**Hand-over after the switch maker's visit: supervisor module**

They build a modular rack switch and need its supervisor engine module: the plug-in card that switches all line-card traffic and manages the chassis. Two sit in each chassis, so one can be swapped while the other runs. Volume is 10,000 a year.

**The slot (fixed)**
- Slots repeat every 40.6 mm in height. The panel is 379 mm wide.
- Side guides start 45 mm behind the panel's front face and take a tray edge 357 mm wide and up to 1.5 mm thick.
- The backplane connectors end 366 mm behind the panel's front face. There are six blocks of 15 columns and one of 10, at 2 mm pitch, with guides and a power inlet.
- Each chassis side has a catch opening just behind the panel, 4 mm deep beyond the tray edge.
- M3 threads sit 184.7 mm either side of centre. A recessed hole at the left takes a 4.5 mm locating pin.

**Handling**
- Plugging in meets up to 1,200 N over the last 6 mm. No hand should need more than 100 N.
- Swapping is done from the front aisle without tools and without moving a neighbour.
- Mass is 4.5 kg at most. Nothing stands more than 35 mm in front of the panel when the card is home, cables aside.

**Front**
- Eight SFP+ ports, two QSFP+, two RJ45, one USB A and one mini-B, all to their standards.
- Three status lamps, and one lamp for each QSFP+ port.
- The seam to the panel above must be closed against radio noise.

**Power and heat**
- 54 V supply, 400 W at most.
- Their electronics team has fixed the main chips: a 120 W switch chip, a 65 W fabric chip, a 45 W processor, one of 16 W and three of 6 W.
- The chassis blows air across the card from right to left at about 3 m/s. The card has no fan of its own.
- Chips stay below 105 °C with 35 °C air entering. The card must keep working from -5 to 45 °C.

The designer's answer:

**An open card under its neighbour's floor**

The slot settles most of the outline, so I start with what 40.6 mm of height leaves. I fold a carrier from 1.21 mm galvanised steel: tray, front wall with ears, top flange and two short slotted cheeks. The body is 39 mm high. The board sits with its underside 4 mm above the tray's underside and is 2.4 mm thick, so 34.2 mm remains between its top and the card above.

A closed box is the obvious alternative. A lid of the same sheet weighs 357 × 350 × 1.21 mm × 7.85 g/cm³ = 1.2 kg. The open card comes to about 3.7 to 4.0 kg: steel 1.4, board 0.6 to 0.9 depending on its copper, connectors 0.5, sinks and cooler 0.8, the rest 0.4. The lid would break the 4.5 kg limit and take height from the fins. The next card's tray already makes a roof, so the card stays open.

The front wall carries a separate 0.91 mm aluminium faceplate, painted and stuck on. That keeps paint off the carrier, whose bare zinc has to conduct at the top seam. There a strip of 0.05 mm stainless steel with 74 fingers stands 2.25 mm above the flange. The card above leaves 1.6 mm, so the fingers are squeezed by 29%.

**Getting 1,200 N out of two hands**

Two captive M3 screws could pull the card home by themselves. At 600 N each the torque is about 0.2 × 3 × 600 = 360 N·mm, which is 76 N at the rim of a 9.5 mm knob. Fingers can't do that for the twelve turns that 6 mm needs. One lever would need about 147 N and would skew the card. I use two levers, and let the screws only hold the card once it is home.

Each lever turns on a shoulder rivet 171 mm from the centre line. A claw reaches 3.5 mm past the tray edge into the chassis opening. The hand works about 80 mm from the pivot and the claw's nose at 9.8 mm, a ratio of 8.2, so 600 N a side needs 73 N at the closed end. Over a 50° swing the nose moves 7.4 mm along the card. Swung out, the claw lies just inside the tray edge, so the card can slide in.

The arm is 2.28 mm C45 steel, stamped, hardened to 38 HRC and nickel-plated. Its straight part is 6.5 mm wide. With 100 N on the grip, the stress where it leaves the elbow is 100 × 63 / (2.28 × 6.5² / 6) = 390 MPa, about a third of the strength at that hardness. Open, a tail on the arm meets a stop rivet; closed, the arm meets the edge of its notch in the front wall. A wave washer gives the friction that holds the arm where it is left.

The rivet heads stand higher than the board's underside, so the board is cut back to 165.8 mm either side of centre up to 16 mm behind the panel front. The PC-ABS grips are moulded round the arms. They are only 4.4 mm thick because plugged modules hang above them. There is 19 mm between grip and panel for fingers.

**Three hot chips in one stream of air**

All fins that cool the board itself run parallel to the panel, along the air. The fabric chip, switch chip and processor stand in line from right to left, so each breathes the air of the one before.

For the switch chip I take a sink 86 × 112.8 mm with 36 fins of 0.8 mm, 22.9 mm tall above the base. At 3 m/s its gaps pass 5.8 l/s, which 120 W warms by 18 K. The fabric sink upwind adds up to 16 K. About 0.13 m² of fin at an assumed 50 W/m²K adds 19 K, and the 38 mm square pad 7 K. From 35 °C that makes 95 °C, with 10 K left for spreading and for the chip's own resistance.

A sink straight on the processor would breathe air some 34 K warmer than the inlet. I move its heat instead. A copper plate sits on the chip, and two flattened heat pipes carry the heat forward to a fin stack between 118 and 187 mm behind the panel, clear of both big sinks. The stack has about 0.057 m² of fin, which at the same 50 W/m²K gives 16 K for 45 W, on top of some 18 K by which its own air warms.

Four springs press each large sink down. Each spring gives about 6.5 N/mm × 2.8 mm = 18 N. Shoulder screws bottom on steel studs in a backing plate, so the load doesn't depend on the fitter. The processor plate has two such screws. The 16 W and 6 W chips have smaller sinks under wire clips.

Skiving suits these sinks: the fabric sink's gaps are 2.1 mm wide and 20.5 mm deep, too deep for an ordinary extrusion. The small sinks that ride on QSFP+ modules have wider gaps, so they are extruded, sawn and cross-cut.

**Ports, lamps and power**

The SFP+ ports stand in two rows of four at 14.25 mm pitch and share 0.25 mm nickel-silver walls. Each QSFP+ port has its own cage, and one spring strap holds both riding sinks. At 10,000 cards a year, stamping dies pay for the cages and for the carrier. Cage fingers press on the edges of the panel windows and earth the cages there.

Clear polycarbonate pipes bring the light of board-mounted lamps to the panel, three for status and two for the QSFP+ ports.

At 400 W the inlet carries 400 / 54 = 7.4 A, and I buy a 30 A connector. A quarter-brick converter makes 12 V at up to 33 A. Less its own 14 W loss, the card can ask it for 386 / 12 = 32.2 A. Backplane connectors, sockets, heat pipes, pads, screws and standoffs are bought too.

**Putting it together**

The carrier gets its 14 standoffs, stop rivets, guide pin, faceplate, captive screws, insulating film and gasket. The levers follow with their washers and pivot rivets. The board is built separately: soldered parts, pressed connectors and cages, light pipes, backing plates, then sinks, clips and sprung screws. It goes down into the tray 25 mm behind its place, slides forward so the ports enter their windows, and is held by 13 screws plus the one through the status light pipe.

**Check against the brief**

- Slot: met. Width is 379 mm, the body with its ribs is 39.7 mm high under a 40.6 mm pitch, the tray edge is 1.21 mm thick where 1.5 mm fits, the connectors end at 366 mm and the claws reach 3.5 mm into 4 mm. The cheeks end at 42 mm, before the guides; the screws sit at 184.7 mm and the pin is 4.5 mm thick.
- Front projection: met, 29 mm of 35 mm at the grips.
- Mass: met by estimate, 3.7 to 4.0 kg of 4.5 kg; to be weighed.
- Driven stroke: to be tested. The nose moves 7.4 mm over the full swing, but the first few degrees only bring it out past the tray edge, and side play in the guides takes some more of it. The redrawn levers must still drive 6 mm after both.
- Hand force: not met for every push, and to be tested. It is 73 N at the closed end when the hand pushes 80 mm from the pivot and follows the arm's arc; closer than 59 mm it passes 100 N. A hand that pushes straight in from the open position works on only about 25 mm of lever and would need well over 100 N if the full resistance came at once. Both levers must be longer, with their grips further from the pivots, so that these pushes stay under 100 N too. The length has to be worked out, and arm and pivot will carry more.
- Swap without tools or moving a neighbour: met. Two knobs, two levers, then a straight pull with a hand under the tray. The force to unplug is to be tested.
- Ports and the five lamps: met in number and size; the ports' fast signals and the lamps' brightness are to be tested.
- Seam: not met yet. It is closed by the fingers over 351 mm of the 379 mm width, with the ends at the ears left open; radio noise to be tested. The panel above is notched there for its levers, so the gap is 5.5 mm high and their arms swing through it. Both ends need a soft conducting closure, such as a metal brush, that lets those arms through; its wear is to be tested.
- Power: met at the inlet, 7.4 A of 30 A; not shown for the converter. It has only 0.8 A to spare on its nominal rating, and most of it stands behind the switch sink, in air up to 34 K warmer than the inlet. Its output there has to be worked out from the maker's derating, and tested. If it falls short, it must be larger or move into cooler air.
- Chips below 105 °C: to be tested. The estimate at 35 °C is close, and at 45 °C it uses up the margin. Spreading through the switch sink's 3.5 mm base and the chip's own resistance may take more than the 10 K left, so both have to be worked out first; if they do, the sink needs a base that spreads heat better.
- Working from -5 to 45 °C: open at the warm end, and to be tested. At 45 °C the switch chip's sum reaches 105 °C before spreading and its own resistance. May it run hotter or slower there? If not, heat pipes must take the fabric chip's heat out of its air and forward past the processor's fin stack, whose air has to stay cool too.
- 10,000 a year: the processes suit it; tooling isn't costed.

Some weak spots stay open. With 100 N on the grip the pivot carries about 916 N, which bears on the thin tray at 916 / (4.6 × 1.21) = 165 MPa and also tips the rivet, so it needs a proof load. A hand that keeps pushing a closed lever presses its stop edge with about 940 N and may dent it, so the redrawn lever needs a broader stop. The heat pipes tie the sprung processor plate to a fixed fin base, so height errors have to go into the pad and the pipes; what load that leaves on the chip has to be worked out before release. The SFP+ port arrows and the four small link-lamp holes low in the panel are open holes without lamps, and the right grip hides three of those four. The link-lamp holes must go, or get lamps where they can be seen.

**To do next**

The model that follows still has the old levers, seam and cooling.

1. Redraw the levers; this holds up release.
2. Close the seam at the ears; this holds up release.
3. Ask the buyer about 45 °C; release waits for the answer.
4. Work out the switch chip's spreading and own resistance, the converter's derating and the load on the processor; all hold up release.

design.py (build123d, millimetres) builds the pieces and their assembly, and ends with product, the parts list, where each made piece names the folder of its shop programs. Its other words: bodies: what moves as one, the first standing still; joins: how the copies of a body hold; joints: a tree, each at 0 in the pose drawn; holds_by: the pair that keeps a setting, or hand, or load; stops: copies that meet at the end of a range; springs: their two ends; order: each copy with the way it comes from, and how far; show: about six seconds of the product at work; stands: false if it is held, hung or bolted down; mounted: what a wall, door or bench holds; hosted: borne by the machine named in part_of; part_of: the larger machine; yearly: how many are made in a year; spec: the ratings, loads, sizes and flows of such a product; tools: tool points with their payload. Part 1 of 2:

FILE: design.py
from functools import cache
from math import cos, radians, sin, tan

from build123d import *

# Carrier: tray, front wall with ears, top flange and cheeks, folded from one sheet
WIDTH, HEIGHT, SHEET, BEND_R, FACE_T = 379, 39, 1.21, 1.2, 0.91
FLANGE_W, FLANGE_END, RELIEF = 356, 23, 1.5
TRAY_W, TRAY_END = 357, 350  # the tray under the board
NOTCH_X, NOTCH_Z, CORNER_Y = 164, 3.9, 3.6
CHEEK_FOOT, CHEEK_Z, CHEEK_SLOTS = (22, 42), (5.5, 37.4), [(9, 22, 24), (16, 21, 22), (23, 18, 16), (30, 14.5, 9)]
RIB, RIB_H, RIB_Y, RIB_XS = (10, 2), 0.7, 19.6, [-170, -85, 0, 85, 170]
FILM_T, FILM, FILM_Y = 0.25, (350, 313), 189.5
GASKET_T, GASKET_R, FINGERS, FINGER_PITCH, SLIT = 0.05, 0.5, 74, 4.75, 0.5
GASKET_LINE = [(17.7, GASKET_T / 2), (15.6, GASKET_T / 2), (12.2, 2.3), (8.3, 0.4)]  # the next card, 40.6 up, squeezes it by 29%
SCREW_X, SCREW_Z, FERRULE_D, SCREW_TRAVEL = 184.7, 21, 5.6, 4.5
PIN_AT, PIN_D, PIN_L, PIN_POINT = (-184.5, 34.5), 4.5, 28, 7
TAIL_D, TAIL_HOLE, SINK_D, PIN_COLLAR = 4.5, 4.6, 5.8, (7, 1)  # riveted tails and the pin's collar

# Levers, drawn about the left pivot
PIVOT_X, PIVOT_Y, ARM_T, ARM_HOLE, SHOULDER_D, RIVET_HEAD = 171, 10, 2.28, 6.7, 6.5, (9, 1.3)  # the pivot
SWING, WASHER_D, WASHER_GAP = 50, 9.3, 0.4
GRIP_T, GRIP_DRAFT = 4.4, 2
ARM_Z = SHEET + ARM_T / 2
STOP_R, STOP_H, TAIL_W, TAIL_L = 18, 2.1, 6, 21  # swung out, the arm's tail meets a rivet
ELBOW = [(-5.8, -11, 1.2), (-8.3, -13.5, 2), (-8, -17, 2), (8, -37.2, 10), (76.5, -37.2, 8), (81, -30.7, 1.2), (16.5, -30.7, 2), (7, -11, 3)]
CLAW = [(7, 2, 3), (TAIL_W / 2, 7, 2), (TAIL_W / 2, TAIL_L, 1.5), (-TAIL_W / 2, TAIL_L, 1.5), (-TAIL_W / 2, 6, 2), (-11, 2, 1.2), (-11, -1, 1.2), (-5.8, -1, 1.2)]
KEY_NOTCHES = [(x, -29.2) for x in (49.5, 58.8)]  # they key the grip on
GRIP = [(15.5, -29, 0.7), (21.5, -39, 0.8), (77.5, -39, 10), (90.5, -20, 1.2), (79, -20, 1.2), (78, -23.3, 1), (80.5, -24.8, 0.8), (76, -29, 7)]
GRIP_EYE, GRIP_GROOVE, GRIP_SCOOP, TAG_HOLES = (84.3, -23.5), [(73, -33.5), (78.3, -31.8), (82.3, -27.3)], (30.5, -34), [33, 66]
TAG_HOLE, GRIP_MARKS = (1.2, 1), [(35.5 + 9.3 * k, -29.6) for k in range(5)]

# Main board
BOARD_T, BOARD_Z, BOARD_W, BOARD_FRONT, BOARD_END = 2.4, 4, 357, 2.6, 354
TOP = BOARD_Z + BOARD_T
BOSS_AT, STANDOFF_D = (-168, 73), 4.2
MOUNTS = [(x, y) for x in (-168, 168) for y in (38, 213.5, 314)] + [(-100.5, 341), (2, 341), (104.5, 341), (-103, 214.5), (1, 177.5), (168, 95), (44, 60)]
PEG_D, PEG_L, TIGHT = 2, 2.2, 0.08  # pegs, and the interference of press fits

# Backplane connectors, by middle and number of wafers; their contacts are left out
WAFER, STACK_Y, STACK_L, STACK_H = 2, 323.5, 42.5, 26.6
STACKS = [(-126.8 + 51.5 * k, 15) for k in range(5)] + [(150.5, 15), (125.2, 10)]
GUIDE_W, GUIDE_XS, POWER_AT, STACK_PEG_Y = 7, [-145.4, 169.1], (-165, 336.5), 27

# Ports: SFP+ to SFF-8432, QSFP+ to SFF-8661, RJ45 to IEC 60603-7, USB A and mini-B
MOUTH_Y, CAGE_T, CAGE_R, TAIL_PIN, TAB_W, TAB_L, SLOT_W = -1, 0.25, 0.25, 1, 3, 0.6, 0.3
SFP_X, SFP_PITCH, SFP_H, SFP_BAND, SFP_L, SFP_SOCKET_Y, SFP_FLOOR_L = 84, 14.25, 8.95, 6.4, 62, 38.4, 37.5
SFP_W, SFP_TOP = 4 * SFP_PITCH + CAGE_T, 2 * (CAGE_T + SFP_H) + SFP_BAND
SFP_PORTS, SFP_WALLS = [SFP_PITCH * (k - 1.5) for k in range(4)], [SFP_PITCH * (k - 2) for k in range(5)]
SFP_TAILS, SFP_ROOF_TABS, SFP_SIDE_TABS = [9, 21, 33, 45, 57], [10, 28], {1: (10, 28), -1: (15, 33)}
LATCH_Y, LATCH_HOLE, TONGUE_W, TONGUE_YS = 2.35, 2.9, 5.5, (0.8, 15)  # a tongue catches the module's post, 45 from its rear
SFP_LEAVES = [1.5 * CAGE_T + SFP_H, 0.5 * CAGE_T + SFP_H + SFP_BAND]
QSFP_XS, QSFP_IN, QSFP_STOP, QSFP_FLOOR_L = [127.5, 146.7], (18.65, 8.8), 47.5, 43
QSFP_W, QSFP_TOP, QSFP_L = QSFP_IN[0] + 2 * CAGE_T, QSFP_IN[1] + 2 * CAGE_T, QSFP_STOP + 10.4 + CAGE_T
QSFP_TAILS = {1: (9, 25, 41, 53), -1: (13, 29, 37, 49)}
EARTH_TAB, EARTH_RISE, EARTH_Y = (2.5, 3.5), 20, 3.3  # cage fingers; the window's edge sets them once, and they stay pressed on it
FLAP, FLAP_RISE = (4, 11.5), 3.5  # latch flaps
FLAP_Y = QSFP_STOP - 29.9 - FLAP[1] / 2
RIDER_Y, RIDER_L, RIDER_BASE, RIDER_H, RIDER_FOOT, RIDER_SLOT = 26, 34, 2, 15, (12, 0.85), 3.97
RIDER_FINS, RIDER_CUTS, RIDER_RAMP = [-7.6, -3.3, 3.3, 7.6], [-9.5, 0, 9.5], (0.6, 30)  # a module lifts the foot by 0.3 on its ramp
STRAP_W, STRAP_R, STRAP_T, STRAP_BOW, CATCH_Z, CATCH, CATCH_RISE = 3.4, 1.2, 0.3, 2.2, 4.5, (1.6, 2), 11
RJ45_X, RJ45, USB_X, USB_Z, USB, MINI_X, MINI_Z, MINI = -116, (17.2, 27, 26.8), -160.2, 11.7, (14.5, 7.6), -139.2, 9.3, (8.2, 4.8)
RESET_AT, LAMP_D, LAMP_Z, LAMP_XS, PORT_LAMP_Z = (45.7, 10.5), 2.4, 35.3, [-160.5, -149.5, -138.5], 20.5
LINK_LAMPS, LINK_LAMP_D = [(x, 3.7) for x in (62.2, 90.5, 124.7, 143)], 2
DIMM_AT, DIMM, DIMM_SEAT = (-26, 38), (133.35, 1.4, 18.75), 2.4  # very low profile DDR4

# Light pipes
ROD_D, LED_X, LED_YS, LED_ROOM, BRIDGE_AT, BRIDGE_XS, BOSS_H = 3.4, -171, [91.5, 100.5, 109.5], 1.2, (70, 28), [-158, -150, -142], 8
FOOT_PEG, LINK_Z, TIP_L, PORT_LED_Y, PORT_BAR = (-174.5, 116), 1.5, 3, 61, 3.4  # pegs, tips and the port lamps' pipe
STAKED_PEG = [(0, 0), (PEG_D / 2, 0), (PEG_D / 2, -BOARD_T), (1.7, -BOARD_T), (1.4, -BOARD_T - 0.6), (0, -BOARD_T - 0.6)]

# Chips: side and watts
CHIP_H, CHIPS = 3.1, {"Switch chip": (50, 120), "Fabric chip": (42.5, 65), "Processor": (37.5, 45), "Gate array": (35, 16), "Bridge chip": (23, 6), "Port chip": (20, 1.9)}
PAD_T, PAD_GAP, PADS = 0.6, 0.5, {"Large pad": 38, "Medium pad": 30, "Small pad": 19}  # thermal pads, squeezed by a sixth
SINK_Z = TOP + CHIP_H + PAD_GAP
SWITCH_AT, FABRIC_AT, CPU_AT, ARRAY_AT, BRICK_AT = (30, 255), (121, 256), (-63.3, 253), (-24, 92), (-141.7, 210)
BRIDGES, PORT_CHIPS = [(14.5, 127.5), (-103.2, 100.5), (-103.2, 68)], [(90, 100), (138.3, 79)]
BRICK, BRICK_HOLES = (36.8, 58.4, 11.4), [(-13.08, -23.62), (13.08, 23.62)]  # quarter brick

# Skived sinks: width, fins, pitch, fin, base, height
SWITCH_SINK, FABRIC_SINK = (86, 36, 3.2, 0.8, 3.5, 26.4), (75.5, 29, 2.7, 0.6, 3.5, 24)
ARRAY_SINK, BRIDGE_SINK, BRICK_SINK = (43, 16, 2.85, 0.8, 2.5, 23.5), (26.5, 12, 2.7, 0.8, 2.5, 23), (36, 21, 2.8, 0.8, 3, 15)
POCKET_R, ARRAY_SLOT, SCREW_HOLE, M3_HOLE = 4.76, 2, 4.3, 3.4
QUADRANTS = [(i, j) for i in (-1, 1) for j in (-1, 1)]
SINK_HOLES = [(33 * i, 33 * j) for i, j in QUADRANTS]
SWITCH_POCKETS = [((39 * i, 32 * j), (24, 14.4)) for i, j in QUADRANTS]
FABRIC_POCKETS = [((36 * i, 34.3 * j), (18, 18)) for i, j in QUADRANTS]
BRICK_POCKETS = [((16 * i, 26.5 * i), (17, 17.5)) for i in (-1, 1)]
BACKING_T, STUD_L, SPRING_D, SPRING_WIRE, SPRING_L, SPRING_FREE = 1.52, 4, 6.2, 0.8, 6.5, 9.3  # backing plates, studs and the springs' free length
STUD_TOP = BOARD_Z - BACKING_T + STUD_L
WIRE, WIRE_R, ANCHOR_H, ANCHOR_SPAN = 1, 2, 3, 5  # the clips' hooks and anchors
BRIDGE_CLIP, ARRAY_CLIP = (BRIDGE_SINK[0] / 2 + WIRE, 16), (ARRAY_SINK[0] / 2 + WIRE, 19)

# Heat-pipe cooler
PLATE, PLATE_EARS, EAR_R = (57, 57, 6.35), [(-22.5, 33.5), (22.5, -33.5)], 6
POST_H, BASE_Y, BASE, BASE_EARS = 12, 152.5, (70, 69, 4.76), [(-41.3, 26.5), (41.3, -26.5)]
PIPE, PIPE_XS, PIPE_YS, GROOVE_W = (9.3, 3), [-7.25, 7.25], (121, 191, 220, 272), 9.53
STACK_FINS, FIN_PITCH, FIN_T, FIN_H, LOCK_W, LOCK_XS = 33, 2.1, 0.3, 13, 6, [-19, -6.3, 6.3, 19]
BASE_AT, BASE_TOP, PLATE_TOP = (CPU_AT[0], BASE_Y), TOP + POST_H + BASE[2], SINK_Z + PLATE[2]

ON_FLOOR, FROM_FRONT = (Align.CENTER, Align.CENTER, Align.MIN), (Align.CENTER, Align.MIN, Align.MIN)


def around(middle, offsets):
    return [(middle[0] + x, middle[1] + y) for x, y in offsets]


def anchors(middle, clip):
    return around(middle, [(side * (clip[0] + 1.2), -side * clip[1]) for side in (1, -1)])


STOP_X = -PIVOT_X + STOP_R * sin(radians(SWING)) + (TAIL_W + SHOULDER_D) / 2 * cos(radians(SWING))
STOP_Y = PIVOT_Y + STOP_R * cos(radians(SWING)) - (TAIL_W + SHOULDER_D) / 2 * sin(radians(SWING))
PIVOTS, STOPS, STANDOFFS = [(-PIVOT_X, PIVOT_Y), (PIVOT_X, PIVOT_Y)], [(STOP_X, STOP_Y), (-STOP_X, STOP_Y)], MOUNTS + [BOSS_AT]
SINK_SCREWS, CPU_SCREWS = around(SWITCH_AT, SINK_HOLES) + around(FABRIC_AT, SINK_HOLES), around(CPU_AT, PLATE_EARS)
POSTS = around(BASE_AT, BASE_EARS)
ANCHORS = [p for at in BRIDGES for p in anchors(at, BRIDGE_CLIP)] + anchors(ARRAY_AT, ARRAY_CLIP)
ANCHOR_LEGS = [(x, y + side * ANCHOR_SPAN / 2) for x, y in ANCHORS for side in (-1, 1)]
QSFP_MID = sum(QSFP_XS) / 2
PORT_PEG = (QSFP_MID, PORT_LED_Y + 1.4)
SFP_PINS = [(SFP_X + x, MOUTH_Y + y) for x in SFP_WALLS for y in SFP_TAILS]
QSFP_PINS = [(x + side * (QSFP_W - CAGE_T) / 2, MOUTH_Y + y) for x in QSFP_XS for side, ys in QSFP_TAILS.items() for y in ys]
PEGS = [(x + side * (n - 3) * WAFER / 2, STACK_Y + STACK_PEG_Y) for x, n in STACKS for side in (-1, 1)]
PEGS += [(x, STACK_Y + y) for x in GUIDE_XS for y in (5, 22)] + around(POWER_AT, [(-3, 2), (3, 2)]) + [FOOT_PEG, PORT_PEG]
PEGS += [(SFP_X + x, MOUTH_Y + 59) for x in SFP_PORTS]


def rounded(corners):
    """A polygon of (x, y, radius) corners."""
    with BuildSketch() as plan:
        Polygon(*[c[:2] for c in corners], align=None)
        for x, y, r in corners:
            fillet(plan.vertices().sort_by_distance((x, y, 0))[0], r)
    return plan.sketch


def folded(midline, t, r):
    """The section of a strip that is bent along a line."""
    with BuildSketch() as strip:
        with BuildLine():
            FilletPolyline(*midline, radius=r + t / 2)
        trace(line_width=t)
    return strip.sketch


def turned(profile):
    with BuildPart() as body:
        with BuildSketch(Plane.XZ):
            Polygon(*profile, align=None)
        revolve(axis=Axis.Z)
    return body.part


def rod(path, d):
    with BuildPart() as body:
        with BuildSketch(Plane(path @ 0, z_dir=path % 0)):
            Circle(d / 2)
        sweep(path=path)
    return body.part


def cross_recess(z, size):
    with BuildPart() as recess:
        for turn in (0, 90):
            with BuildSketch(Plane.XZ.rotated((0, 0, turn))):
                Polygon((-size / 2, z), (-size / 8, z - size / 2), (size / 8, z - size / 2), (size / 2, z), align=None)
            extrude(amount=size / 10, both=True)
    return recess.part


def windows():
    """What the front wall and the faceplate both have, in x and z."""
    with BuildSketch() as cuts:
        for x, z, w, h in [(SFP_X, TOP + SFP_TOP / 2, SFP_W, SFP_TOP), (QSFP_MID, TOP + QSFP_TOP / 2, QSFP_XS[1] - QSFP_XS[0] + QSFP_W, QSFP_TOP),
                           (RJ45_X, TOP + RJ45[2] / 2, RJ45[0], RJ45[2]), (USB_X, USB_Z, *USB), (MINI_X, MINI_Z, *MINI)]:
            with Locations((x, z)):
                RectangleRounded(w + 0.6, h + 0.6, 0.6)
        with Locations(RESET_AT, *[(x, PORT_LAMP_Z) for x in QSFP_XS]):
            Circle(LAMP_D / 2)
        with Locations((-SCREW_X, SCREW_Z), (SCREW_X, SCREW_Z)):
            Circle(FERRULE_D / 2)
    return cuts.sketch


def lamp_holes():
    with BuildSketch() as cuts:
        with Locations([(x, LAMP_Z) for x in LAMP_XS]):
            Circle(LAMP_D / 2)
        with Locations(LINK_LAMPS):
            Circle(LINK_LAMP_D / 2)
    return cuts.sketch


def make_carrier():
    wall, edge, root = FACE_T + SHEET / 2, TRAY_W / 2, BEND_R + SHEET
    front = Plane.XZ.offset(-FACE_T)
    with BuildPart() as carrier:
        # the right half, mirrored below
        with BuildSketch(Plane.YZ):
            add(folded([(CORNER_Y, SHEET / 2), (wall, SHEET / 2), (wall, HEIGHT / 2)], SHEET, BEND_R))
        extrude(amount=NOTCH_X)
        with BuildSketch(Plane.YZ):
            add(folded([(wall, HEIGHT / 2), (wall, HEIGHT - SHEET / 2), (FLANGE_END, HEIGHT - SHEET / 2)], SHEET, BEND_R))
        extrude(amount=FLANGE_W / 2)
        with BuildSketch(front):
            ear, low = FLANGE_W / 2 + RELIEF, HEIGHT - root - 1
            Polygon((NOTCH_X, NOTCH_Z), (WIDTH / 2, NOTCH_Z), (WIDTH / 2, HEIGHT), (ear, HEIGHT), (ear, low), (NOTCH_X, low), align=None)
            fillet(vertices().group_by(Axis.X)[-1], 1.5)
        extrude(amount=-SHEET)
        with BuildSketch():
            y0, y1, inner = *CHEEK_FOOT, edge - root - 0.7
            relief = [(edge, y0 - RELIEF), (inner, y0 - RELIEF), (inner, y1 + RELIEF), (edge, y1 + RELIEF)]
            Polygon((0, CORNER_Y), (edge, CORNER_Y), *relief, (edge, TRAY_END - 3), (edge - 3, TRAY_END), (0, TRAY_END), align=None)
        extrude(amount=SHEET)
        with BuildSketch(Plane.XZ.offset(-y0)):
            add(folded([(inner, SHEET / 2), (edge - SHEET / 2, SHEET / 2), (edge - SHEET / 2, CHEEK_Z[0])], SHEET, BEND_R))
        extrude(amount=y0 - y1)
        with BuildSketch(Plane.YZ.offset(edge)):
            z0, z1 = CHEEK_Z
            Polygon((CORNER_Y, z0), (y1, z0), (y1, z0 + 3), (FLANGE_END - 1, z1), (CORNER_Y, z1), align=None)
            for y, z, length in CHEEK_SLOTS:
                with Locations((y, z)):
                    SlotOverall(length, 3.5, rotation=90, mode=Mode.SUBTRACT)
        extrude(amount=-SHEET)
        mirror(about=Plane.YZ)
        for z, mode in ((HEIGHT, Mode.ADD), (HEIGHT - SHEET, Mode.SUBTRACT)):
            with BuildSketch(Plane.XY.offset(z)):
                with Locations([(x, RIB_Y) for x in RIB_XS]):
                    RectangleRounded(RIB[0] + 2 * RIB_H, RIB[1] + 2 * RIB_H, 0.5 + RIB_H)
            extrude(amount=RIB_H, taper=45, mode=mode)
        with BuildSketch(front):
            add([windows(), lamp_holes()])
        extrude(amount=-SHEET, mode=Mode.SUBTRACT)
        with Locations(STANDOFFS):
            Cylinder((STANDOFF_D - TIGHT) / 2, SHEET, align=ON_FLOOR, mode=Mode.SUBTRACT)
        with Locations(*[Pos(p) * Rot(X=180) for p in PIVOTS + STOPS], front.location * Pos(*PIN_AT)):
            CounterSinkHole(TAIL_HOLE / 2, SINK_D / 2, SHEET, 90)
    return carrier.part


def make_faceplate():
    with BuildPart() as plate:
        with BuildSketch(Plane.XZ):
            half = [(NOTCH_X, 0, 0.8), (NOTCH_X, NOTCH_Z, 0.4), (WIDTH / 2, NOTCH_Z, 1.5), (WIDTH / 2, HEIGHT, 1.5)]
            add(rounded(half + [(-x, z, r) for x, z, r in reversed(half)]))
            add([windows(), lamp_holes()], mode=Mode.SUBTRACT)
        extrude(amount=-FACE_T)
    return plate.part


def make_film():
    with BuildPart() as film:
        with BuildSketch():
            with Locations((0, FILM_Y)):
                RectangleRounded(*FILM, 3)
            with Locations(MOUNTS + [BOSS_AT]):
                Circle(3, mode=Mode.SUBTRACT)
        extrude(amount=FILM_T)
    return film.part


def make_gasket():
    with BuildPart() as gasket:
        with BuildSketch(Plane.YZ):
            add(folded(GASKET_LINE, GASKET_T, GASKET_R))
        extrude(amount=(FINGERS * FINGER_PITCH - SLIT) / 2, both=True)
        with GridLocations(FINGER_PITCH, 0, FINGERS - 1, 1):
            Box(SLIT, GASKET_LINE[1][0] + 0.6, 3, align=FROM_FRONT, mode=Mode.SUBTRACT)
    return gasket.part


def riveted_tail():
    """From the axis under a shoulder at z = 0, through the sheet and its countersink."""
    flare = (SINK_D - TAIL_HOLE) / 2
    return [(0, -SHEET), (SINK_D / 2, -SHEET), (TAIL_HOLE / 2, flare - SHEET), (TAIL_HOLE / 2, 0)]


PIN_PROFILE = [(PIN_COLLAR[0] / 2, 0), (PIN_COLLAR[0] / 2, PIN_COLLAR[1]), (PIN_D / 2, PIN_COLLAR[1]), (PIN_D / 2, PIN_L - PIN_POINT), (1.1, PIN_L), (0, PIN_L)]
NECK = ARM_T + WASHER_GAP
RIVET_PROFILE = [(SHOULDER_D / 2, 0), (SHOULDER_D / 2, NECK), (RIVET_HEAD[0] / 2, NECK), (RIVET_HEAD[0] / 2, NECK + RIVET_HEAD[1]), (0, NECK + RIVET_HEAD[1])]
STOP_PROFILE = [(SHOULDER_D / 2, 0), (SHOULDER_D / 2, STOP_H), (0, STOP_H)]


def make_guide_pin():
    return turned(riveted_tail() + PIN_PROFILE)


def make_pivot():
    return turned(riveted_tail() + RIVET_PROFILE)


def make_stop():
    return turned(riveted_tail() + STOP_PROFILE)


@cache
def make_arm():
    with BuildPart() as arm:
        with BuildSketch():
            add(rounded(ELBOW + CLAW))
            Circle(ARM_HOLE / 2, mode=Mode.SUBTRACT)
            with Locations(KEY_NOTCHES):
                Circle(2.5, mode=Mode.SUBTRACT)
        extrude(amount=ARM_T / 2, both=True)
    return arm.part

def make_grip():
    with BuildPart() as grip:
        with BuildSketch():
            add(rounded(GRIP))
        extrude(amount=GRIP_T / 2)
        draft(faces().sort_by(Axis.Z)[1:-1], Plane.XY, GRIP_DRAFT)
        fillet(faces().sort_by(Axis.Z)[-1].edges(), 0.5)
        with BuildSketch(Plane.XY.offset(ARM_T / 2)):
            with Locations(GRIP_MARKS):
                RectangleRounded(1.8, 3, 0.5)
            with Locations(GRIP_SCOOP):
                add(rounded([(-6, 0, 0.6), (4, -2.4, 0.5), (4, 2.4, 0.5)]))
            with BuildLine(mode=Mode.PRIVATE) as groove:
                ThreePointArc(*GRIP_GROOVE)
            SlotArc(groove.edge(), 2)
        extrude(amount=GRIP_T, mode=Mode.SUBTRACT)
        with Locations(GRIP_EYE):
            Cone(1.4, 1.6, GRIP_T / 2, align=ON_FLOOR, mode=Mode.SUBTRACT)
        mirror(about=Plane.XY)
        add(make_arm(), mode=Mode.SUBTRACT)
    return grip.part


def make_tag_grip():
    with BuildPart() as grip:
        add(make_grip())
        with Locations([Pos(x, GRIP[1][1]) * Rot(X=90) for x in TAG_HOLES]):
            Hole(TAG_HOLE[0] / 2, TAG_HOLE[1])
    return grip.part

def make_ferrule():
    return turned([(1.6, -2.1), ((FERRULE_D + TIGHT) / 2, -2.1), ((FERRULE_D + TIGHT) / 2, 0), (4.7, 0), (4.7, 1.1), (4.3, 1.5), (3.7, 1.5), (3.7, 7.5), (1.6, 7.5)])


def make_captive_screw():
    skirt, head = 1.5 + SCREW_TRAVEL, 14.3
    with BuildPart() as screw:
        add(turned([(0, -2.1), (1.5, -2.1), (1.5, 12.2), (3.8, 12.2), (3.8, skirt), (4.75, skirt), (4.75, head - 1.3), (3.9, head - 0.4), (3, head - 0.4), (2.8, head), (0, head)]))
        with Locations((0, 0, skirt + 1)), PolarLocations(5.2, 10):
            Cylinder(0.85, 5.2, align=ON_FLOOR, mode=Mode.SUBTRACT)
        add(cross_recess(head, 3.6), rotation=(0, 0, 45), mode=Mode.SUBTRACT)
    return screw.part


def board_corners():
    edge = BOARD_W / 2
    side = [(165.8, BOARD_FRONT, 1), (165.8, 16, 1), (edge - 2, 16, 1), (edge - 2, 44, 1), (edge, 47, 1)]
    rear = [(edge, BOARD_END, 2), (-154, BOARD_END, 1), (-157, BOARD_END - 3, 1), (-edge, BOARD_END - 3, 2)]
    return side + rear + [(-x, y, r) for x, y, r in reversed(side)]


def make_board():
    with BuildPart() as board:
        with BuildSketch():
            add(rounded(board_corners()))
            for d, places in ((3.2, MOUNTS + POSTS + [BOSS_AT]), (4.5, SINK_SCREWS + CPU_SCREWS), (PEG_D, PEGS), (TAIL_PIN, SFP_PINS + QSFP_PINS + ANCHOR_LEGS)):
                with Locations(places):
                    Circle(d / 2, mode=Mode.SUBTRACT)
        extrude(amount=BOARD_T)
    return board.part


def peg():
    r = (PEG_D + TIGHT) / 2
    return turned([(0, -PEG_L), (r - 0.3, -PEG_L), (r, 0.4 - PEG_L), (r, 0), (0, 0)])


def stack_side(drop):
    nose = BOARD_END - STACK_Y + 0.3
    return [(0, 0), (nose, 0), (nose, -drop), (STACK_L, -drop), (STACK_L, STACK_H), (5, STACK_H), (0, STACK_H - 2.5)]


def make_backplane_connector(wafers):
    width = wafers * WAFER
    with BuildPart() as stack:
        with BuildSketch(Plane.YZ):
            Polygon(*stack_side(2), align=None)
        extrude(amount=width / 2, both=True)
        with BuildSketch(Plane.YZ, mode=Mode.PRIVATE) as seam:
            Polygon((-1, 0), (0.5, 0), (0.5, STACK_H - 2.8), (5.2, STACK_H - 0.5), (29, STACK_H - 0.5), (29, STACK_H + 1), (-1, STACK_H + 1), align=None)
        with GridLocations(WAFER, 0, wafers - 1, 1):
            add(extrude(seam.sketch, 0.25, both=True, mode=Mode.PRIVATE), mode=Mode.SUBTRACT)
        with Locations((0, 0, 3.8), (0, 0, 11.3), (0, 0, STACK_H - 4), (0, 20, STACK_H), (0, 29.5, STACK_H)):
            Box(width, 1.4, 1.2, mode=Mode.SUBTRACT)
        with BuildSketch(Plane.XZ.offset(-STACK_L)):
            with Locations((0, STACK_H / 2 - 1)), GridLocations(WAFER, 4.4, wafers, 6):
                Rectangle(1.2, 3.2)
        extrude(amount=4, mode=Mode.SUBTRACT)
        with Locations((0, STACK_L - 5, STACK_H)), GridLocations(width - 10, 0, 2, 1):
            Box(1.6, 10, 0.8, align=ON_FLOOR)
        with Locations((0, STACK_PEG_Y)), GridLocations((wafers - 3) * WAFER, 0, 2, 1):
            add(peg())
    return stack.part


def make_guide_block():
    with BuildPart() as block:
        with BuildSketch(Plane.YZ):
            Polygon(*stack_side(2), align=None)
        extrude(amount=GUIDE_W / 2, both=True)
        with BuildSketch(Plane.XY.offset(-2)):
            Polygon((-2.8, STACK_L), (0, STACK_L - 6), (2.8, STACK_L), align=None)
        extrude(amount=STACK_H + 2, mode=Mode.SUBTRACT)
        with Locations(Pos(0, STACK_L, 13) * Rot(X=-90)):
            Hole(2.1, 24)
        with Locations((0, 0, 5), (0, 0, 17)):
            Box(4.4, 8, 8, mode=Mode.SUBTRACT)
        with Locations((0, 5), (0, 22)):
            add(peg())
    return block.part


def make_power_connector():
    with BuildPart() as body:
        with BuildSketch(Plane.YZ):
            Polygon((0, 0), (15, 0), (15, -3), (24.5, -3), (24.5, 15.5), (10, 15.5), (10, 14), (0, 14), align=None)
        extrude(amount=5.5, both=True)
        with Locations((2.2, 24.5, 6.2), (-2.8, 24.5, 6.2)):
            Box(3.4, 16, 15, mode=Mode.SUBTRACT)
        with Locations((1, 17, 15.5)):
            Box(1.5, 8, 2, mode=Mode.SUBTRACT)
        with Locations((-3, 2), (3, 2)):
            add(peg())
    return body.part


def tails(ys):
    """Press-fit pins under a cage wall, in y and z."""
    with BuildSketch() as pins:
        with Locations([(y, 0) for y in ys]):
            Polygon((-0.5, CAGE_T), (-0.5, -1.6), (-0.25, -PEG_L), (0.25, -PEG_L), (0.5, -1.6), (0.5, CAGE_T), align=None)
    return pins.sketch


def cage_shell(width, top, length):
    """Roof, sides and rear flap."""
    x, z = (width - CAGE_T) / 2, top - CAGE_T / 2
    with BuildPart() as shell:
        with BuildSketch(Plane.XZ):
            add(folded([(-x, CAGE_T), (-x, z), (x, z), (x, CAGE_T)], CAGE_T, CAGE_R))
        extrude(amount=1 - length)
        with BuildSketch(Plane.YZ):
            add(folded([(length - 1, z), (length - CAGE_T / 2, z), (length - CAGE_T / 2, CAGE_T)], CAGE_T, CAGE_R))
        extrude(amount=width / 2 - 0.8, both=True)
    return shell.part


def lance(sheet, places, size, rise, t):
    """Cuts tabs on three sides and turns them up; a place lies in the sheet's middle plane, z the way its tab rises."""
    w, l = size
    with BuildPart() as lanced:
        add(sheet)
        with Locations([place * Pos(0, 0.03) for place in places]):
            Box(w + 0.1, l + 0.06, 2 * t, mode=Mode.SUBTRACT)
        with Locations([place * Pos(0, -l / 2) * Rot(X=rise) * Pos(0, l / 2 - 0.05) for place in places]):
            Box(w, l + 0.1, t)
    return lanced.part


def earth_places(width, top):
    count = round(width / 7)
    return [Pos(width * ((k + 0.5) / count - 0.5), EARTH_Y, top - CAGE_T / 2) for k in range(count)]


def leaf_slots():
    with BuildSketch() as slots:
        with Locations([(y, z) for ys in SFP_SIDE_TABS.values() for y in ys for z in SFP_LEAVES]):
            Rectangle(TAB_W + 0.05, SLOT_W)
    return slots.sketch


def make_sfp_cover():
    with BuildPart() as cover:
        add(cage_shell(SFP_W, SFP_TOP, SFP_L))
        for x in (SFP_WALLS[0], SFP_WALLS[-1]):
            with BuildSketch(Plane.YZ.offset(x)):
                add(tails(SFP_TAILS))
            extrude(amount=CAGE_T / 2, both=True)
        with BuildSketch(Plane.YZ):
            add(leaf_slots())
        extrude(amount=SFP_W, both=True, mode=Mode.SUBTRACT)
        with BuildSketch(Plane.XY.offset(SFP_TOP)):
            with Locations([(x, 31) for x in SFP_PORTS]):
                with GridLocations(7.8, 8.8, 2, 6), Locations((0, 0)):
                    Circle(1)
                with GridLocations(0, 8.8, 1, 5):
                    Circle(1)
            with Locations([(x, y) for x in SFP_WALLS[1:-1] for y in SFP_ROOF_TABS]):
                Rectangle(SLOT_W, TAB_W + 0.05)
        extrude(amount=-CAGE_T, mode=Mode.SUBTRACT)
        with BuildSketch(Plane.XZ.offset(-SFP_L)):
            with Locations((0, SFP_TOP / 2)), GridLocations(SFP_PITCH / 2, 7, 8, 3):
                Circle(1)
        extrude(amount=CAGE_T, mode=Mode.SUBTRACT)
    return lance(cover.part, earth_places(SFP_W, SFP_TOP), EARTH_TAB, EARTH_RISE, CAGE_T)


def make_sfp_divider():
    with BuildPart() as divider:
        with BuildSketch(Plane.YZ):
            with Locations((0, CAGE_T)):
                Rectangle(SFP_L - 1, SFP_TOP - 2 * CAGE_T, align=Align.MIN)
            with Locations([(y, SFP_TOP - CAGE_T / 2) for y in SFP_ROOF_TABS]):
                Rectangle(TAB_W, CAGE_T)
            add(tails(SFP_TAILS))
            add(leaf_slots(), mode=Mode.SUBTRACT)
        extrude(amount=CAGE_T / 2, both=True)
    return divider.part


def make_sfp_separator():
    (low, high), half = SFP_LEAVES, (SFP_PITCH - CAGE_T) / 2
    with BuildPart() as separator:
        with BuildSketch(Plane.YZ):
            add(folded([(SFP_FLOOR_L, low), (CAGE_T / 2, low), (CAGE_T / 2, high), (SFP_FLOOR_L, high)], CAGE_T, CAGE_R))
        extrude(amount=half, both=True)
        tabs = [(side, y, z) for side, ys in SFP_SIDE_TABS.items() for y in ys for z in SFP_LEAVES]
        with Locations([(side * (half + TAB_L / 2), y, z) for side, y, z in tabs]):
            Box(TAB_L, TAB_W, CAGE_T)
        with Locations([(-side * half, y, z) for side, y, z in tabs]):  # room for the neighbour's tabs
            Box(2 * TAB_L, TAB_W + 0.6, 1, mode=Mode.SUBTRACT)
        with Locations([(0, 0, z) for z in SFP_LEAVES]):
            Box(TONGUE_W + 2 * SLIT, 2 * TONGUE_YS[0], 1.6, mode=Mode.SUBTRACT)
            with GridLocations(TONGUE_W + SLIT, 0, 2, 1):
                Box(SLIT, 2 * TONGUE_YS[1], 1, mode=Mode.SUBTRACT)
            with Locations((0, LATCH_Y + LATCH_HOLE / 2)):
                Box(LATCH_HOLE, LATCH_HOLE, 1, mode=Mode.SUBTRACT)
        with BuildSketch(Plane.XZ):  # the port arrows are open holes with no lamps behind them
            with Locations(Pos(-1.9, SFP_TOP / 2 - 0.3) * Rot(Z=90), Pos(1.9, SFP_TOP / 2 + 0.3) * Rot(Z=-90)):
                RegularPolygon(1.5, 3)
        extrude(amount=-CAGE_T, mode=Mode.SUBTRACT)
    return separator.part


def cage_floor(width, length, pins):
    with BuildPart() as floor:
        with BuildSketch():
            Rectangle(width, length, align=(Align.CENTER, Align.MIN))
            with Locations(pins):
                Rectangle(SLOT_W, TAIL_PIN + 0.05, mode=Mode.SUBTRACT)
        extrude(amount=CAGE_T)
    return floor.part


def make_sfp_floor():
    return cage_floor(SFP_W, SFP_FLOOR_L, [(x, y) for x in SFP_WALLS for y in SFP_TAILS])


def make_qsfp_floor():
    return cage_floor(QSFP_W, QSFP_FLOOR_L, [(side * (QSFP_W - CAGE_T) / 2, y) for side, ys in QSFP_TAILS.items() for y in ys])


def flap_places():
    return [Plane((side * (QSFP_W - CAGE_T) / 2, FLAP_Y, QSFP_TOP / 2), (0, 0, side), (-side, 0, 0)).location for side in (1, -1)]


def make_qsfp_cover():
    roof = QSFP_TOP - CAGE_T / 2
    with BuildPart() as cover:
        add(cage_shell(QSFP_W, QSFP_TOP, QSFP_L))
        for side, ys in QSFP_TAILS.items():
            with BuildSketch(Plane.YZ.offset(side * (QSFP_W - CAGE_T) / 2)):
                add(tails(ys))
            extrude(amount=CAGE_T / 2, both=True)
        with Locations((0, RIDER_Y, roof)):
            Box(RIDER_FOOT[0] + 0.4, RIDER_L + 0.4, 1, mode=Mode.SUBTRACT)
        with Locations((0, QSFP_STOP - 0.5, roof)):
            Box(11, 3, 1, mode=Mode.SUBTRACT)
        with BuildSketch(Plane.YZ):  # the module's stop
            add(folded([(QSFP_STOP + 1, roof), (QSFP_STOP + CAGE_T / 2, roof), (QSFP_STOP + CAGE_T / 2, QSFP_TOP - CAGE_T - 1.4)], CAGE_T, CAGE_R))
        extrude(amount=5, both=True)
        with Locations((0, RIDER_Y, CATCH_Z)):
            Box(2 * QSFP_W, CATCH[0] + 0.6, CATCH[1], mode=Mode.SUBTRACT)
    latching = lance(cover.part, flap_places(), FLAP, FLAP_RISE, CAGE_T)
    return lance(latching, earth_places(QSFP_W, QSFP_TOP), EARTH_TAB, EARTH_RISE, CAGE_T)


STRAP_X = (QSFP_XS[1] - QSFP_XS[0] + QSFP_W + STRAP_T) / 2


def catch_places():
    return [Plane((side * STRAP_X, 0, CATCH_Z), (0, -side, 0), (-side, 0, 0)).location for side in (1, -1)]


def make_strap():
    """It dips onto the middle of each sink."""
    low = QSFP_TOP + RIDER_BASE + STRAP_T / 2 - 0.05
    half = [(QSFP_XS[1] - QSFP_MID, low), (STRAP_X, low + STRAP_BOW), (STRAP_X, 2)]
    with BuildPart() as strap:
        with BuildSketch(Plane.XZ):
            add(folded([(-x, z) for x, z in reversed(half)] + [(0, low + STRAP_BOW)] + half, STRAP_T, STRAP_R))
        extrude(amount=STRAP_W / 2, both=True)
    return lance(strap.part, catch_places(), CATCH, CATCH_RISE, STRAP_T)


def rider_section():
    with BuildSketch() as section:
        Rectangle(2 * RIDER_FINS[-1] + 1.2, RIDER_BASE, align=(Align.CENTER, Align.MIN))
        Rectangle(*RIDER_FOOT, align=(Align.CENTER, Align.MAX))
        with Locations([(x, 0) for x in RIDER_FINS]):
            Rectangle(1.2, RIDER_H, align=(Align.CENTER, Align.MIN))
        fillet(vertices().group_by(Axis.Y)[-1], 0.5)
    return section.sketch


def make_riding_sink():
    with BuildPart() as sink:
        with BuildSketch(Plane.XZ):
            add(rider_section())
        extrude(amount=RIDER_L / 2, both=True)
        foot = faces().sort_by(Axis.Z)[0]
        chamfer(foot.edges().filter_by(Axis.X), RIDER_RAMP[0] / tan(radians(RIDER_RAMP[1])), RIDER_RAMP[0], reference=foot)
        with Locations([(0, y, RIDER_BASE) for y in RIDER_CUTS]):
            Box(QSFP_W, RIDER_SLOT, RIDER_H, align=ON_FLOOR, mode=Mode.SUBTRACT)
    return sink.part


def make_sfp_socket():
    # two SFF-8432 sockets, belly to belly
    with BuildPart() as socket:
        with Locations((0, SFP_SOCKET_Y + 9.2)):
            Box(13.6, 13.4, SFP_TOP - 0.6, align=FROM_FRONT)
        for side in (1, -1):
            with Locations((0, SFP_SOCKET_Y, SFP_TOP / 2 + side * (SFP_BAND / 2 - CAGE_T + 2.7))):
                Box(11.2, 9.2, 5.4, align=(Align.CENTER, Align.MIN, Align.CENTER))
                with Locations((0, 3, side * 0.05)):
                    Box(9.4, 6, 1.3, mode=Mode.SUBTRACT)
        with Locations((0, 59)):
            add(peg())
    return socket.part


def make_qsfp_socket():
    # SFF-8662 socket
    with BuildPart() as socket:
        with Locations((0, QSFP_STOP - 2.9)):
            Box(18.2, 12.8, 5.35, align=FROM_FRONT)
            with Locations((0, 3.25, 3.5)):
                Box(16.6, 6.5, 1.2, mode=Mode.SUBTRACT)
    return socket.part


def make_rj45():
    with BuildPart() as jack:
        Box(*RJ45, align=FROM_FRONT)
        for z, turn in ((19, 0), (7.2, 180)):
            with Locations(Pos(0, 0, z) * Rot(Y=turn)):
                with Locations((0, 0, -3.4)):
                    for w, h in ((11.9, 6.8), (6.3, 8.3), (4.06, 9.9)):
                        Box(w, 11.2, h, align=FROM_FRONT, mode=Mode.SUBTRACT)
                with Locations((0, 2.4, 0)):
                    Box(6.3, 8.8, 6.5, align=FROM_FRONT, mode=Mode.SUBTRACT)
        with Locations((-5.6, 0, 24.6), (5.6, 0, 24.6)):  # link lamps
            Box(2.8, 0.8, 1.8, mode=Mode.SUBTRACT)
    return jack.part


def make_usb_shell():
    z = USB_Z - TOP
    with BuildPart() as socket:
        with BuildSketch(Plane.XZ):
            with Locations((0, z)):
                RectangleRounded(*USB, 1)
        extrude(amount=-0.6)
        with Locations((0, 0.6, z - 2.9)):
            Box(13.1, 16, 5.8, align=FROM_FRONT)
        with Locations((0, 4, 0)):
            Box(11, 12.6, z, align=FROM_FRONT)
        with Locations((0, 4.5, z)):
            Box(12.5, 9, 5.1, mode=Mode.SUBTRACT)
    return socket.part


def make_usb_tongue():
    with BuildPart() as tongue:
        with Locations((0, 0.6, USB_Z - TOP + 0.2)):
            Box(11.1, 8.4, 1.85, align=FROM_FRONT)
    return tongue.part


def make_mini_usb():
    z = MINI_Z - TOP
    with BuildPart() as socket:
        with Locations((0, 0, z - MINI[1] / 2)):
            Box(MINI[0], 9.5, MINI[1], align=FROM_FRONT)
        with Locations((0, 3.5, 0)):
            Box(MINI[0], 6, z, align=FROM_FRONT)
        with BuildSketch(Plane.XZ):
            with Locations((0, z)):
                Polygon((-3.45, 1.55), (-3.45, 0), (-2.8, -1.55), (2.8, -1.55), (3.45, 0), (3.45, 1.55), align=None)
                Rectangle(5, 1, mode=Mode.SUBTRACT)
        extrude(amount=-6, mode=Mode.SUBTRACT)
    return socket.part


def make_dimm():
    with BuildPart() as dimm:
        Box(*DIMM, align=ON_FLOOR)
        with Locations((0, 0, 11.5)), GridLocations(14, 0, 9, 1):
            Box(9, DIMM[1] + 2.2, 11)
    return dimm.part


def make_dimm_socket():
    with BuildPart() as socket:
        Box(141, 6.3, 6, align=ON_FLOOR)
        with GridLocations(136, 0, 2, 1):
            Box(7, 6.3, 19, align=ON_FLOOR)
        with Locations((0, 0, DIMM_SEAT)):
            Box(DIMM[0], DIMM[1] - TIGHT, DIMM[2], align=ON_FLOOR, mode=Mode.SUBTRACT)
    return socket.part


def status_paths():
    """Each rod's centre line, from its lamp on the board to the faceplate."""
    lines = []
    for y, bridge_x, x in zip(LED_YS, BRIDGE_XS, LAMP_XS):
        reach, (bridge_y, bridge_z) = bridge_x - LED_X, BRIDGE_AT
        with BuildLine() as line:
            FilletPolyline((LED_X, y, TOP + LED_ROOM), (LED_X, y, TOP + 7), (bridge_x, y, bridge_z), (bridge_x, bridge_y - 8, bridge_z),
                           (x, FLANGE_END + 3, LAMP_Z), (x, TIP_L, LAMP_Z), radius=[5, 0.65 * reach, 20, 20])
        lines.append(line.wire())
    return lines


def port_paths():
    with BuildLine() as line:
        FilletPolyline((0, PORT_LED_Y, TOP + LED_ROOM), (0, PORT_LED_Y - 1, PORT_LAMP_Z), (0, 0, PORT_LAMP_Z), radius=5)
    return [line.wire().moved(Pos(x)) for x in QSFP_XS]


def make_status_pipe():
    with BuildPart() as pipe:
        add([rod(path, ROD_D) for path in status_paths()])
        with Locations([Pos(x, 0, LAMP_Z) * Rot(X=-90) for x in LAMP_XS]):
            Cylinder(LAMP_D / 2 - 0.1, TIP_L, align=ON_FLOOR)
        with Locations(Pos(BRIDGE_XS[1], *BRIDGE_AT) * Rot(Y=90)):
            Cylinder(1.3, BRIDGE_XS[2] - BRIDGE_XS[0])
        with BuildSketch(Plane.XY.offset(TOP)):
            with Locations((FOOT_PEG[0], (BOSS_AT[1] + FOOT_PEG[1]) / 2)):
                RectangleRounded(3, FOOT_PEG[1] - BOSS_AT[1] + 5, 1)
        extrude(amount=3)
        with Locations([(LED_X - 1.8, y, TOP + LINK_Z) for y in LED_YS] + [(LED_X - 1.2, BOSS_AT[1], TOP + LINK_Z)]):
            Box(2.4, 2, 1.5, align=ON_FLOOR)
        with Locations((*BOSS_AT, TOP)):
            add(turned([(1.6, 0), (3.7, 0), (3.7, LINK_Z), (3.5, BOSS_H), (1.75, BOSS_H), (1.6, LINK_Z)]))
        with Locations((*FOOT_PEG, TOP)):
            add(peg())
    return pipe.part


def make_port_pipe(peg_profile=STAKED_PEG):
    with BuildPart() as pipe:
        add([rod(path, LAMP_D - 0.2) for path in port_paths()])
        with Locations((*PORT_PEG, TOP + LINK_Z)):
            Box(QSFP_XS[1] - QSFP_XS[0], PORT_BAR, 1.5, align=ON_FLOOR)
        with Locations((*PORT_PEG, TOP)):
            Cone(1.5, 1.6, LINK_Z, align=ON_FLOOR)
            add(turned(peg_profile))
    return pipe.part

def make_chip(side):
    with BuildPart() as chip:
        Box(side, side, CHIP_H - 1, align=ON_FLOOR)
        with BuildSketch(Plane.XY.offset(CHIP_H - 1)):
            Rectangle(side - 2.5, side - 2.5)
        extrude(amount=1, taper=35)
    return chip.part


def make_pad(side):
    with BuildPart() as pad:
        with BuildSketch():
            RectangleRounded(side, side, 1)
        extrude(amount=PAD_T)
    return pad.part


def make_brick():
    w, l, h = BRICK
    with BuildPart() as brick:
        Box(w - 4, l - 3, h, align=ON_FLOOR)
        with Locations((0, 0, 4.7), (0, 0, h - 1.1)):
            Box(w, l, 2.2)
        with Locations([(*p, h) for p in BRICK_HOLES]):
            Hole(1.5, 6.5)
    return brick.part


def sink_length(sink):
    return (sink[1] - 1) * sink[2] + sink[3]


def skived(sink, pockets=(), holes=(), hole_d=0):
    width, fins, pitch, fin, base, height = sink
    with BuildPart() as body:
        Box(width, sink_length(sink), base, align=ON_FLOOR)
        with GridLocations(0, pitch, 1, fins):
            Box(width, fin, height, align=ON_FLOOR)
        for middle, size in pockets:
            with BuildSketch(Plane.XY.offset(base)):
                with Locations(middle):
                    RectangleRounded(*size, POCKET_R)
            extrude(amount=height, mode=Mode.SUBTRACT)
        for at in holes:
            with Locations(at):
                Hole(hole_d / 2, height)
    return body.part

def make_switch_sink():
    return skived(SWITCH_SINK, SWITCH_POCKETS, SINK_HOLES, SCREW_HOLE)


def make_fabric_sink():
    return skived(FABRIC_SINK, FABRIC_POCKETS, SINK_HOLES, SCREW_HOLE)


def make_brick_sink():
    return skived(BRICK_SINK, BRICK_POCKETS, BRICK_HOLES, M3_HOLE)


def make_bridge_sink():
    return skived(BRIDGE_SINK)


def make_array_sink():
    with BuildPart() as sink:
        add(skived(ARRAY_SINK))
        with Locations((0, 0, ARRAY_SINK[4])):
            Box(ARRAY_SLOT, sink_length(ARRAY_SINK), ARRAY_SINK[5], align=ON_FLOOR, mode=Mode.SUBTRACT)
    return sink.part


def clip_corners(half, reach):
    """From hook to hook; z = 0 is the board's face."""
    low, high = ANCHOR_H - WIRE / 2, CHIP_H + PAD_GAP + BRIDGE_SINK[4] + WIRE / 2
    end = [(half, 0, high), (half, -6, high), (half, -reach, low), (half + 5, -reach, low)]
    return [(-x, -y, z) for x, y, z in reversed(end)] + end


def make_clip(half, reach):
    with BuildLine() as line:
        FilletPolyline(*clip_corners(half, reach), radius=WIRE_R)
    return rod(line.wire(), WIRE)


def make_anchor():
    """The clip's hook springs up into its peak."""
    half, peak = ANCHOR_SPAN / 2, ANCHOR_H + 0.9
    with BuildLine(Plane.YZ) as line:
        FilletPolyline((-half, -PEG_L), (-half, peak - half), (0, peak), (half, peak - half), (half, -PEG_L), radius=1)
    with BuildPart() as anchor:
        add(rod(line.wire(), 0.95))
        Box(1.8, ANCHOR_SPAN + 1.8, 0.8, align=ON_FLOOR)
    return anchor.part


def plate_blank(size, ears):
    with BuildPart() as plate:
        with BuildSketch():
            Rectangle(*size[:2])
            for x, y in ears:
                root = (0.8 * x, y) if abs(x) > size[0] / 2 else (x, 0.8 * y)
                SlotCenterPoint(root, (x, y), 2 * EAR_R)
        extrude(amount=size[2])
    return plate.part


def grooved_plate(size, ears, hole_d):
    with BuildPart() as plate:
        add(plate_blank(size, ears))
        with Locations([(x, 0, size[2] - PIPE[1]) for x in PIPE_XS]):
            Box(GROOVE_W, size[1], PIPE[1], align=ON_FLOOR, mode=Mode.SUBTRACT)
        with Locations(ears):
            Hole(hole_d / 2, size[2])
    return plate.part


def make_cold_plate():
    return grooved_plate(PLATE, PLATE_EARS, SCREW_HOLE)


def make_fin_base():
    return grooved_plate(BASE, BASE_EARS, M3_HOLE)


def make_heat_pipe():
    high, low = BASE_TOP - PIPE[1] / 2, PLATE_TOP - PIPE[1] / 2
    with BuildPart() as pipe:
        with BuildLine(Plane.YZ):
            FilletPolyline(*zip(PIPE_YS, (high, high, low, low)), radius=24)
        with BuildSketch(Plane.XZ.offset(-PIPE_YS[0])):
            with Locations((0, high)):
                SlotOverall(*PIPE)
        sweep()
        for y, z, tip in ((PIPE_YS[0], high, -4), (PIPE_YS[-1], low, 5)):
            for at, size in ((y, PIPE), (y + tip, (3, 2))):
                with BuildSketch(Plane.XZ.offset(-at)):
                    with Locations((0, z)):
                        SlotOverall(*size)
            loft()
    return pipe.part


def make_fin_stack():
    """Plates in x and y, stacked along z."""
    length = (STACK_FINS - 1) * FIN_PITCH + FIN_T
    with BuildPart() as stack:
        with Locations([(0, 0, k * FIN_PITCH) for k in range(STACK_FINS)]):
            Box(BASE[0], FIN_H, FIN_T, align=FROM_FRONT)
        Box(BASE[0], FIN_T, length, align=FROM_FRONT)
        with Locations([(x, FIN_H - FIN_T) for x in LOCK_XS]):
            Box(LOCK_W, FIN_T, length, align=FROM_FRONT)
    return stack.part


def backing(holes, side):
    with BuildPart() as plate:
        with BuildSketch():
            RectangleRounded(side, side, 3)
            for at in holes[:len(holes) // 2]:
                SlotCenterPoint((0, 0), at, 12)
            RectangleRounded(side - 16, side - 16, 3, mode=Mode.SUBTRACT)
            with Locations(holes):
                Circle((STANDOFF_D - TIGHT) / 2, mode=Mode.SUBTRACT)
        extrude(amount=BACKING_T)
    return plate.part


def make_sink_backing():
    return backing(SINK_HOLES, 56)


def make_cpu_backing():
    return backing(PLATE_EARS, 46)


def make_sprung_screw(seat):
    """z = 0 at the shoulder; seat is the height of the face that its spring stands on."""
    neck = seat + SPRING_L - STUD_TOP
    with BuildPart() as screw:
        add(turned([(0, -3.5), (1.5, -3.5), (1.5, 0), (2, 0), (2, neck), (3.5, neck), (3.5, neck + 1.5), (3, neck + 2), (0, neck + 2)]))
        add(cross_recess(neck + 2, 3.6), mode=Mode.SUBTRACT)
    return screw.part


def make_tube(outer, bore, length):
    return turned([(bore / 2, 0), (outer / 2, 0), (outer / 2, length), (bore / 2, length)])


def make_screw(length):
    with BuildPart() as screw:
        add(turned([(0, -length), (1.5, -length), (1.5, 0), (2.8, 0), (2.8, 1.1), (2.4, 1.9), (1.6, 2.4), (0, 2.4)]))
        add(cross_recess(2.4, 3), mode=Mode.SUBTRACT)
    return screw.part


def make_button_screw(length):
    with BuildPart() as screw:
        add(turned([(0, -length), (1.5, -length), (1.5, 0), (2.85, 0), (2.85, 0.25), (2.4, 0.9), (1.3, 1.65), (0, 1.65)]))
        with BuildSketch(Plane.XY.offset(1.65)):
            RegularPolygon(1, 6, major_radius=False)
        extrude(amount=-1.1, mode=Mode.SUBTRACT)
    return screw.part


def make_post():
    with BuildPart() as post:
        with BuildSketch():
            RegularPolygon(2.75, 6, major_radius=False)
            Circle(1.5, mode=Mode.SUBTRACT)
        extrude(amount=POST_H)
    return post.part


def at(places, z, piece):
    return [Pos(x, y, z) * piece for x, y in places]


if __name__ == "__main__":
    left, right = Pos(-PIVOT_X, PIVOT_Y, ARM_Z), Pos(PIVOT_X, PIVOT_Y, ARM_Z) * Rot(Y=180)
    ears = [Pos(x, 0, SCREW_Z) * Rot(X=90) for x in (-SCREW_X, SCREW_X)]
    sfp, qsfps, ports = Pos(SFP_X, MOUTH_Y, TOP), [(x, MOUTH_Y) for x in QSFP_XS], [(SFP_X + x, MOUTH_Y) for x in SFP_PORTS]
    standoff, spring = make_tube(STANDOFF_D, 3, STUD_L), make_tube(SPRING_D, SPRING_D - 2 * SPRING_WIRE, SPRING_L)
    seat, brick_top = SINK_Z + SWITCH_SINK[4], TOP + BRICK[2]
    assembly = Compound(children=[
        Pos() * make_carrier(),  # Carrier-1
        Pos() * make_faceplate(),  # Faceplate-1
        Pos(0, 0, SHEET) * make_film(),  # Film-1
        Pos(0, 0, HEIGHT) * make_gasket(),  # Gasket-1
        Pos(PIN_AT[0], FACE_T + SHEET, PIN_AT[1]) * Rot(X=-90) * make_guide_pin(),  # Guide pin-1
        *at(STANDOFFS, 0, standoff),  # Standoff
        *[ear * make_ferrule() for ear in ears],  # Ferrule
        *[ear * make_captive_screw() for ear in ears],  # Captive screw
        *[place * make_arm() for place in (left, right)],  # Lever arm
        left * make_grip(),  # Grip-1
        right * make_tag_grip(),  # Tag grip-1
        *at(PIVOTS, SHEET, make_pivot()),  # Pivot rivet
        *at(STOPS, SHEET, make_stop()),  # Stop rivet
        *at(PIVOTS, SHEET + ARM_T, make_tube(WASHER_D, ARM_HOLE, WASHER_GAP)),  # Wave washer
        Pos(0, 0, BOARD_Z) * make_board(),  # Board-1
        *at(MOUNTS, TOP, make_screw(6)),  # Board screw
        *at([(x, STACK_Y) for x, _ in STACKS[:-1]], TOP, make_backplane_connector(STACKS[0][1])),  # Backplane connector
        Pos(STACKS[-1][0], STACK_Y, TOP) * make_backplane_connector(STACKS[-1][1]),  # Narrow backplane connector-1
        *at([(x, STACK_Y) for x in GUIDE_XS], TOP, make_guide_block()),  # Guide block
        Pos(*POWER_AT, TOP) * make_power_connector(),  # Power connector-1
        sfp * make_sfp_cover(),  # SFP cage-1
        sfp * make_sfp_floor(),  # SFP floor-1
        *at([(SFP_X + x, MOUTH_Y) for x in SFP_WALLS[1:-1]], TOP, make_sfp_divider()),  # SFP divider
        *at(ports, TOP, make_sfp_separator()),  # SFP separator
        *at(ports, TOP, make_sfp_socket()),  # SFP connector
        *at(qsfps, TOP, make_qsfp_cover()),  # QSFP cage
        *at(qsfps, TOP, make_qsfp_floor()),  # QSFP floor
        *at(qsfps, TOP, make_qsfp_socket()),  # QSFP connector
        *at([(x, MOUTH_Y + RIDER_Y) for x in QSFP_XS], TOP + QSFP_TOP, make_riding_sink()),  # Riding sink
        Pos(QSFP_MID, MOUTH_Y + RIDER_Y, TOP) * make_strap(),  # Sink strap-1
        Pos(RJ45_X, 0, TOP) * make_rj45(),  # RJ45 jack-1
        Pos(USB_X, 0, TOP) * make_usb_shell(),  # USB socket-1
        Pos(USB_X, 0, TOP) * make_usb_tongue(),  # USB tongue-1
        Pos(MINI_X, 0, TOP) * make_mini_usb(),  # Mini USB socket-1
        Pos(*DIMM_AT, TOP) * make_dimm_socket(),  # Memory socket-1
        Pos(*DIMM_AT, TOP + DIMM_SEAT) * make_dimm(),  # Memory module-1
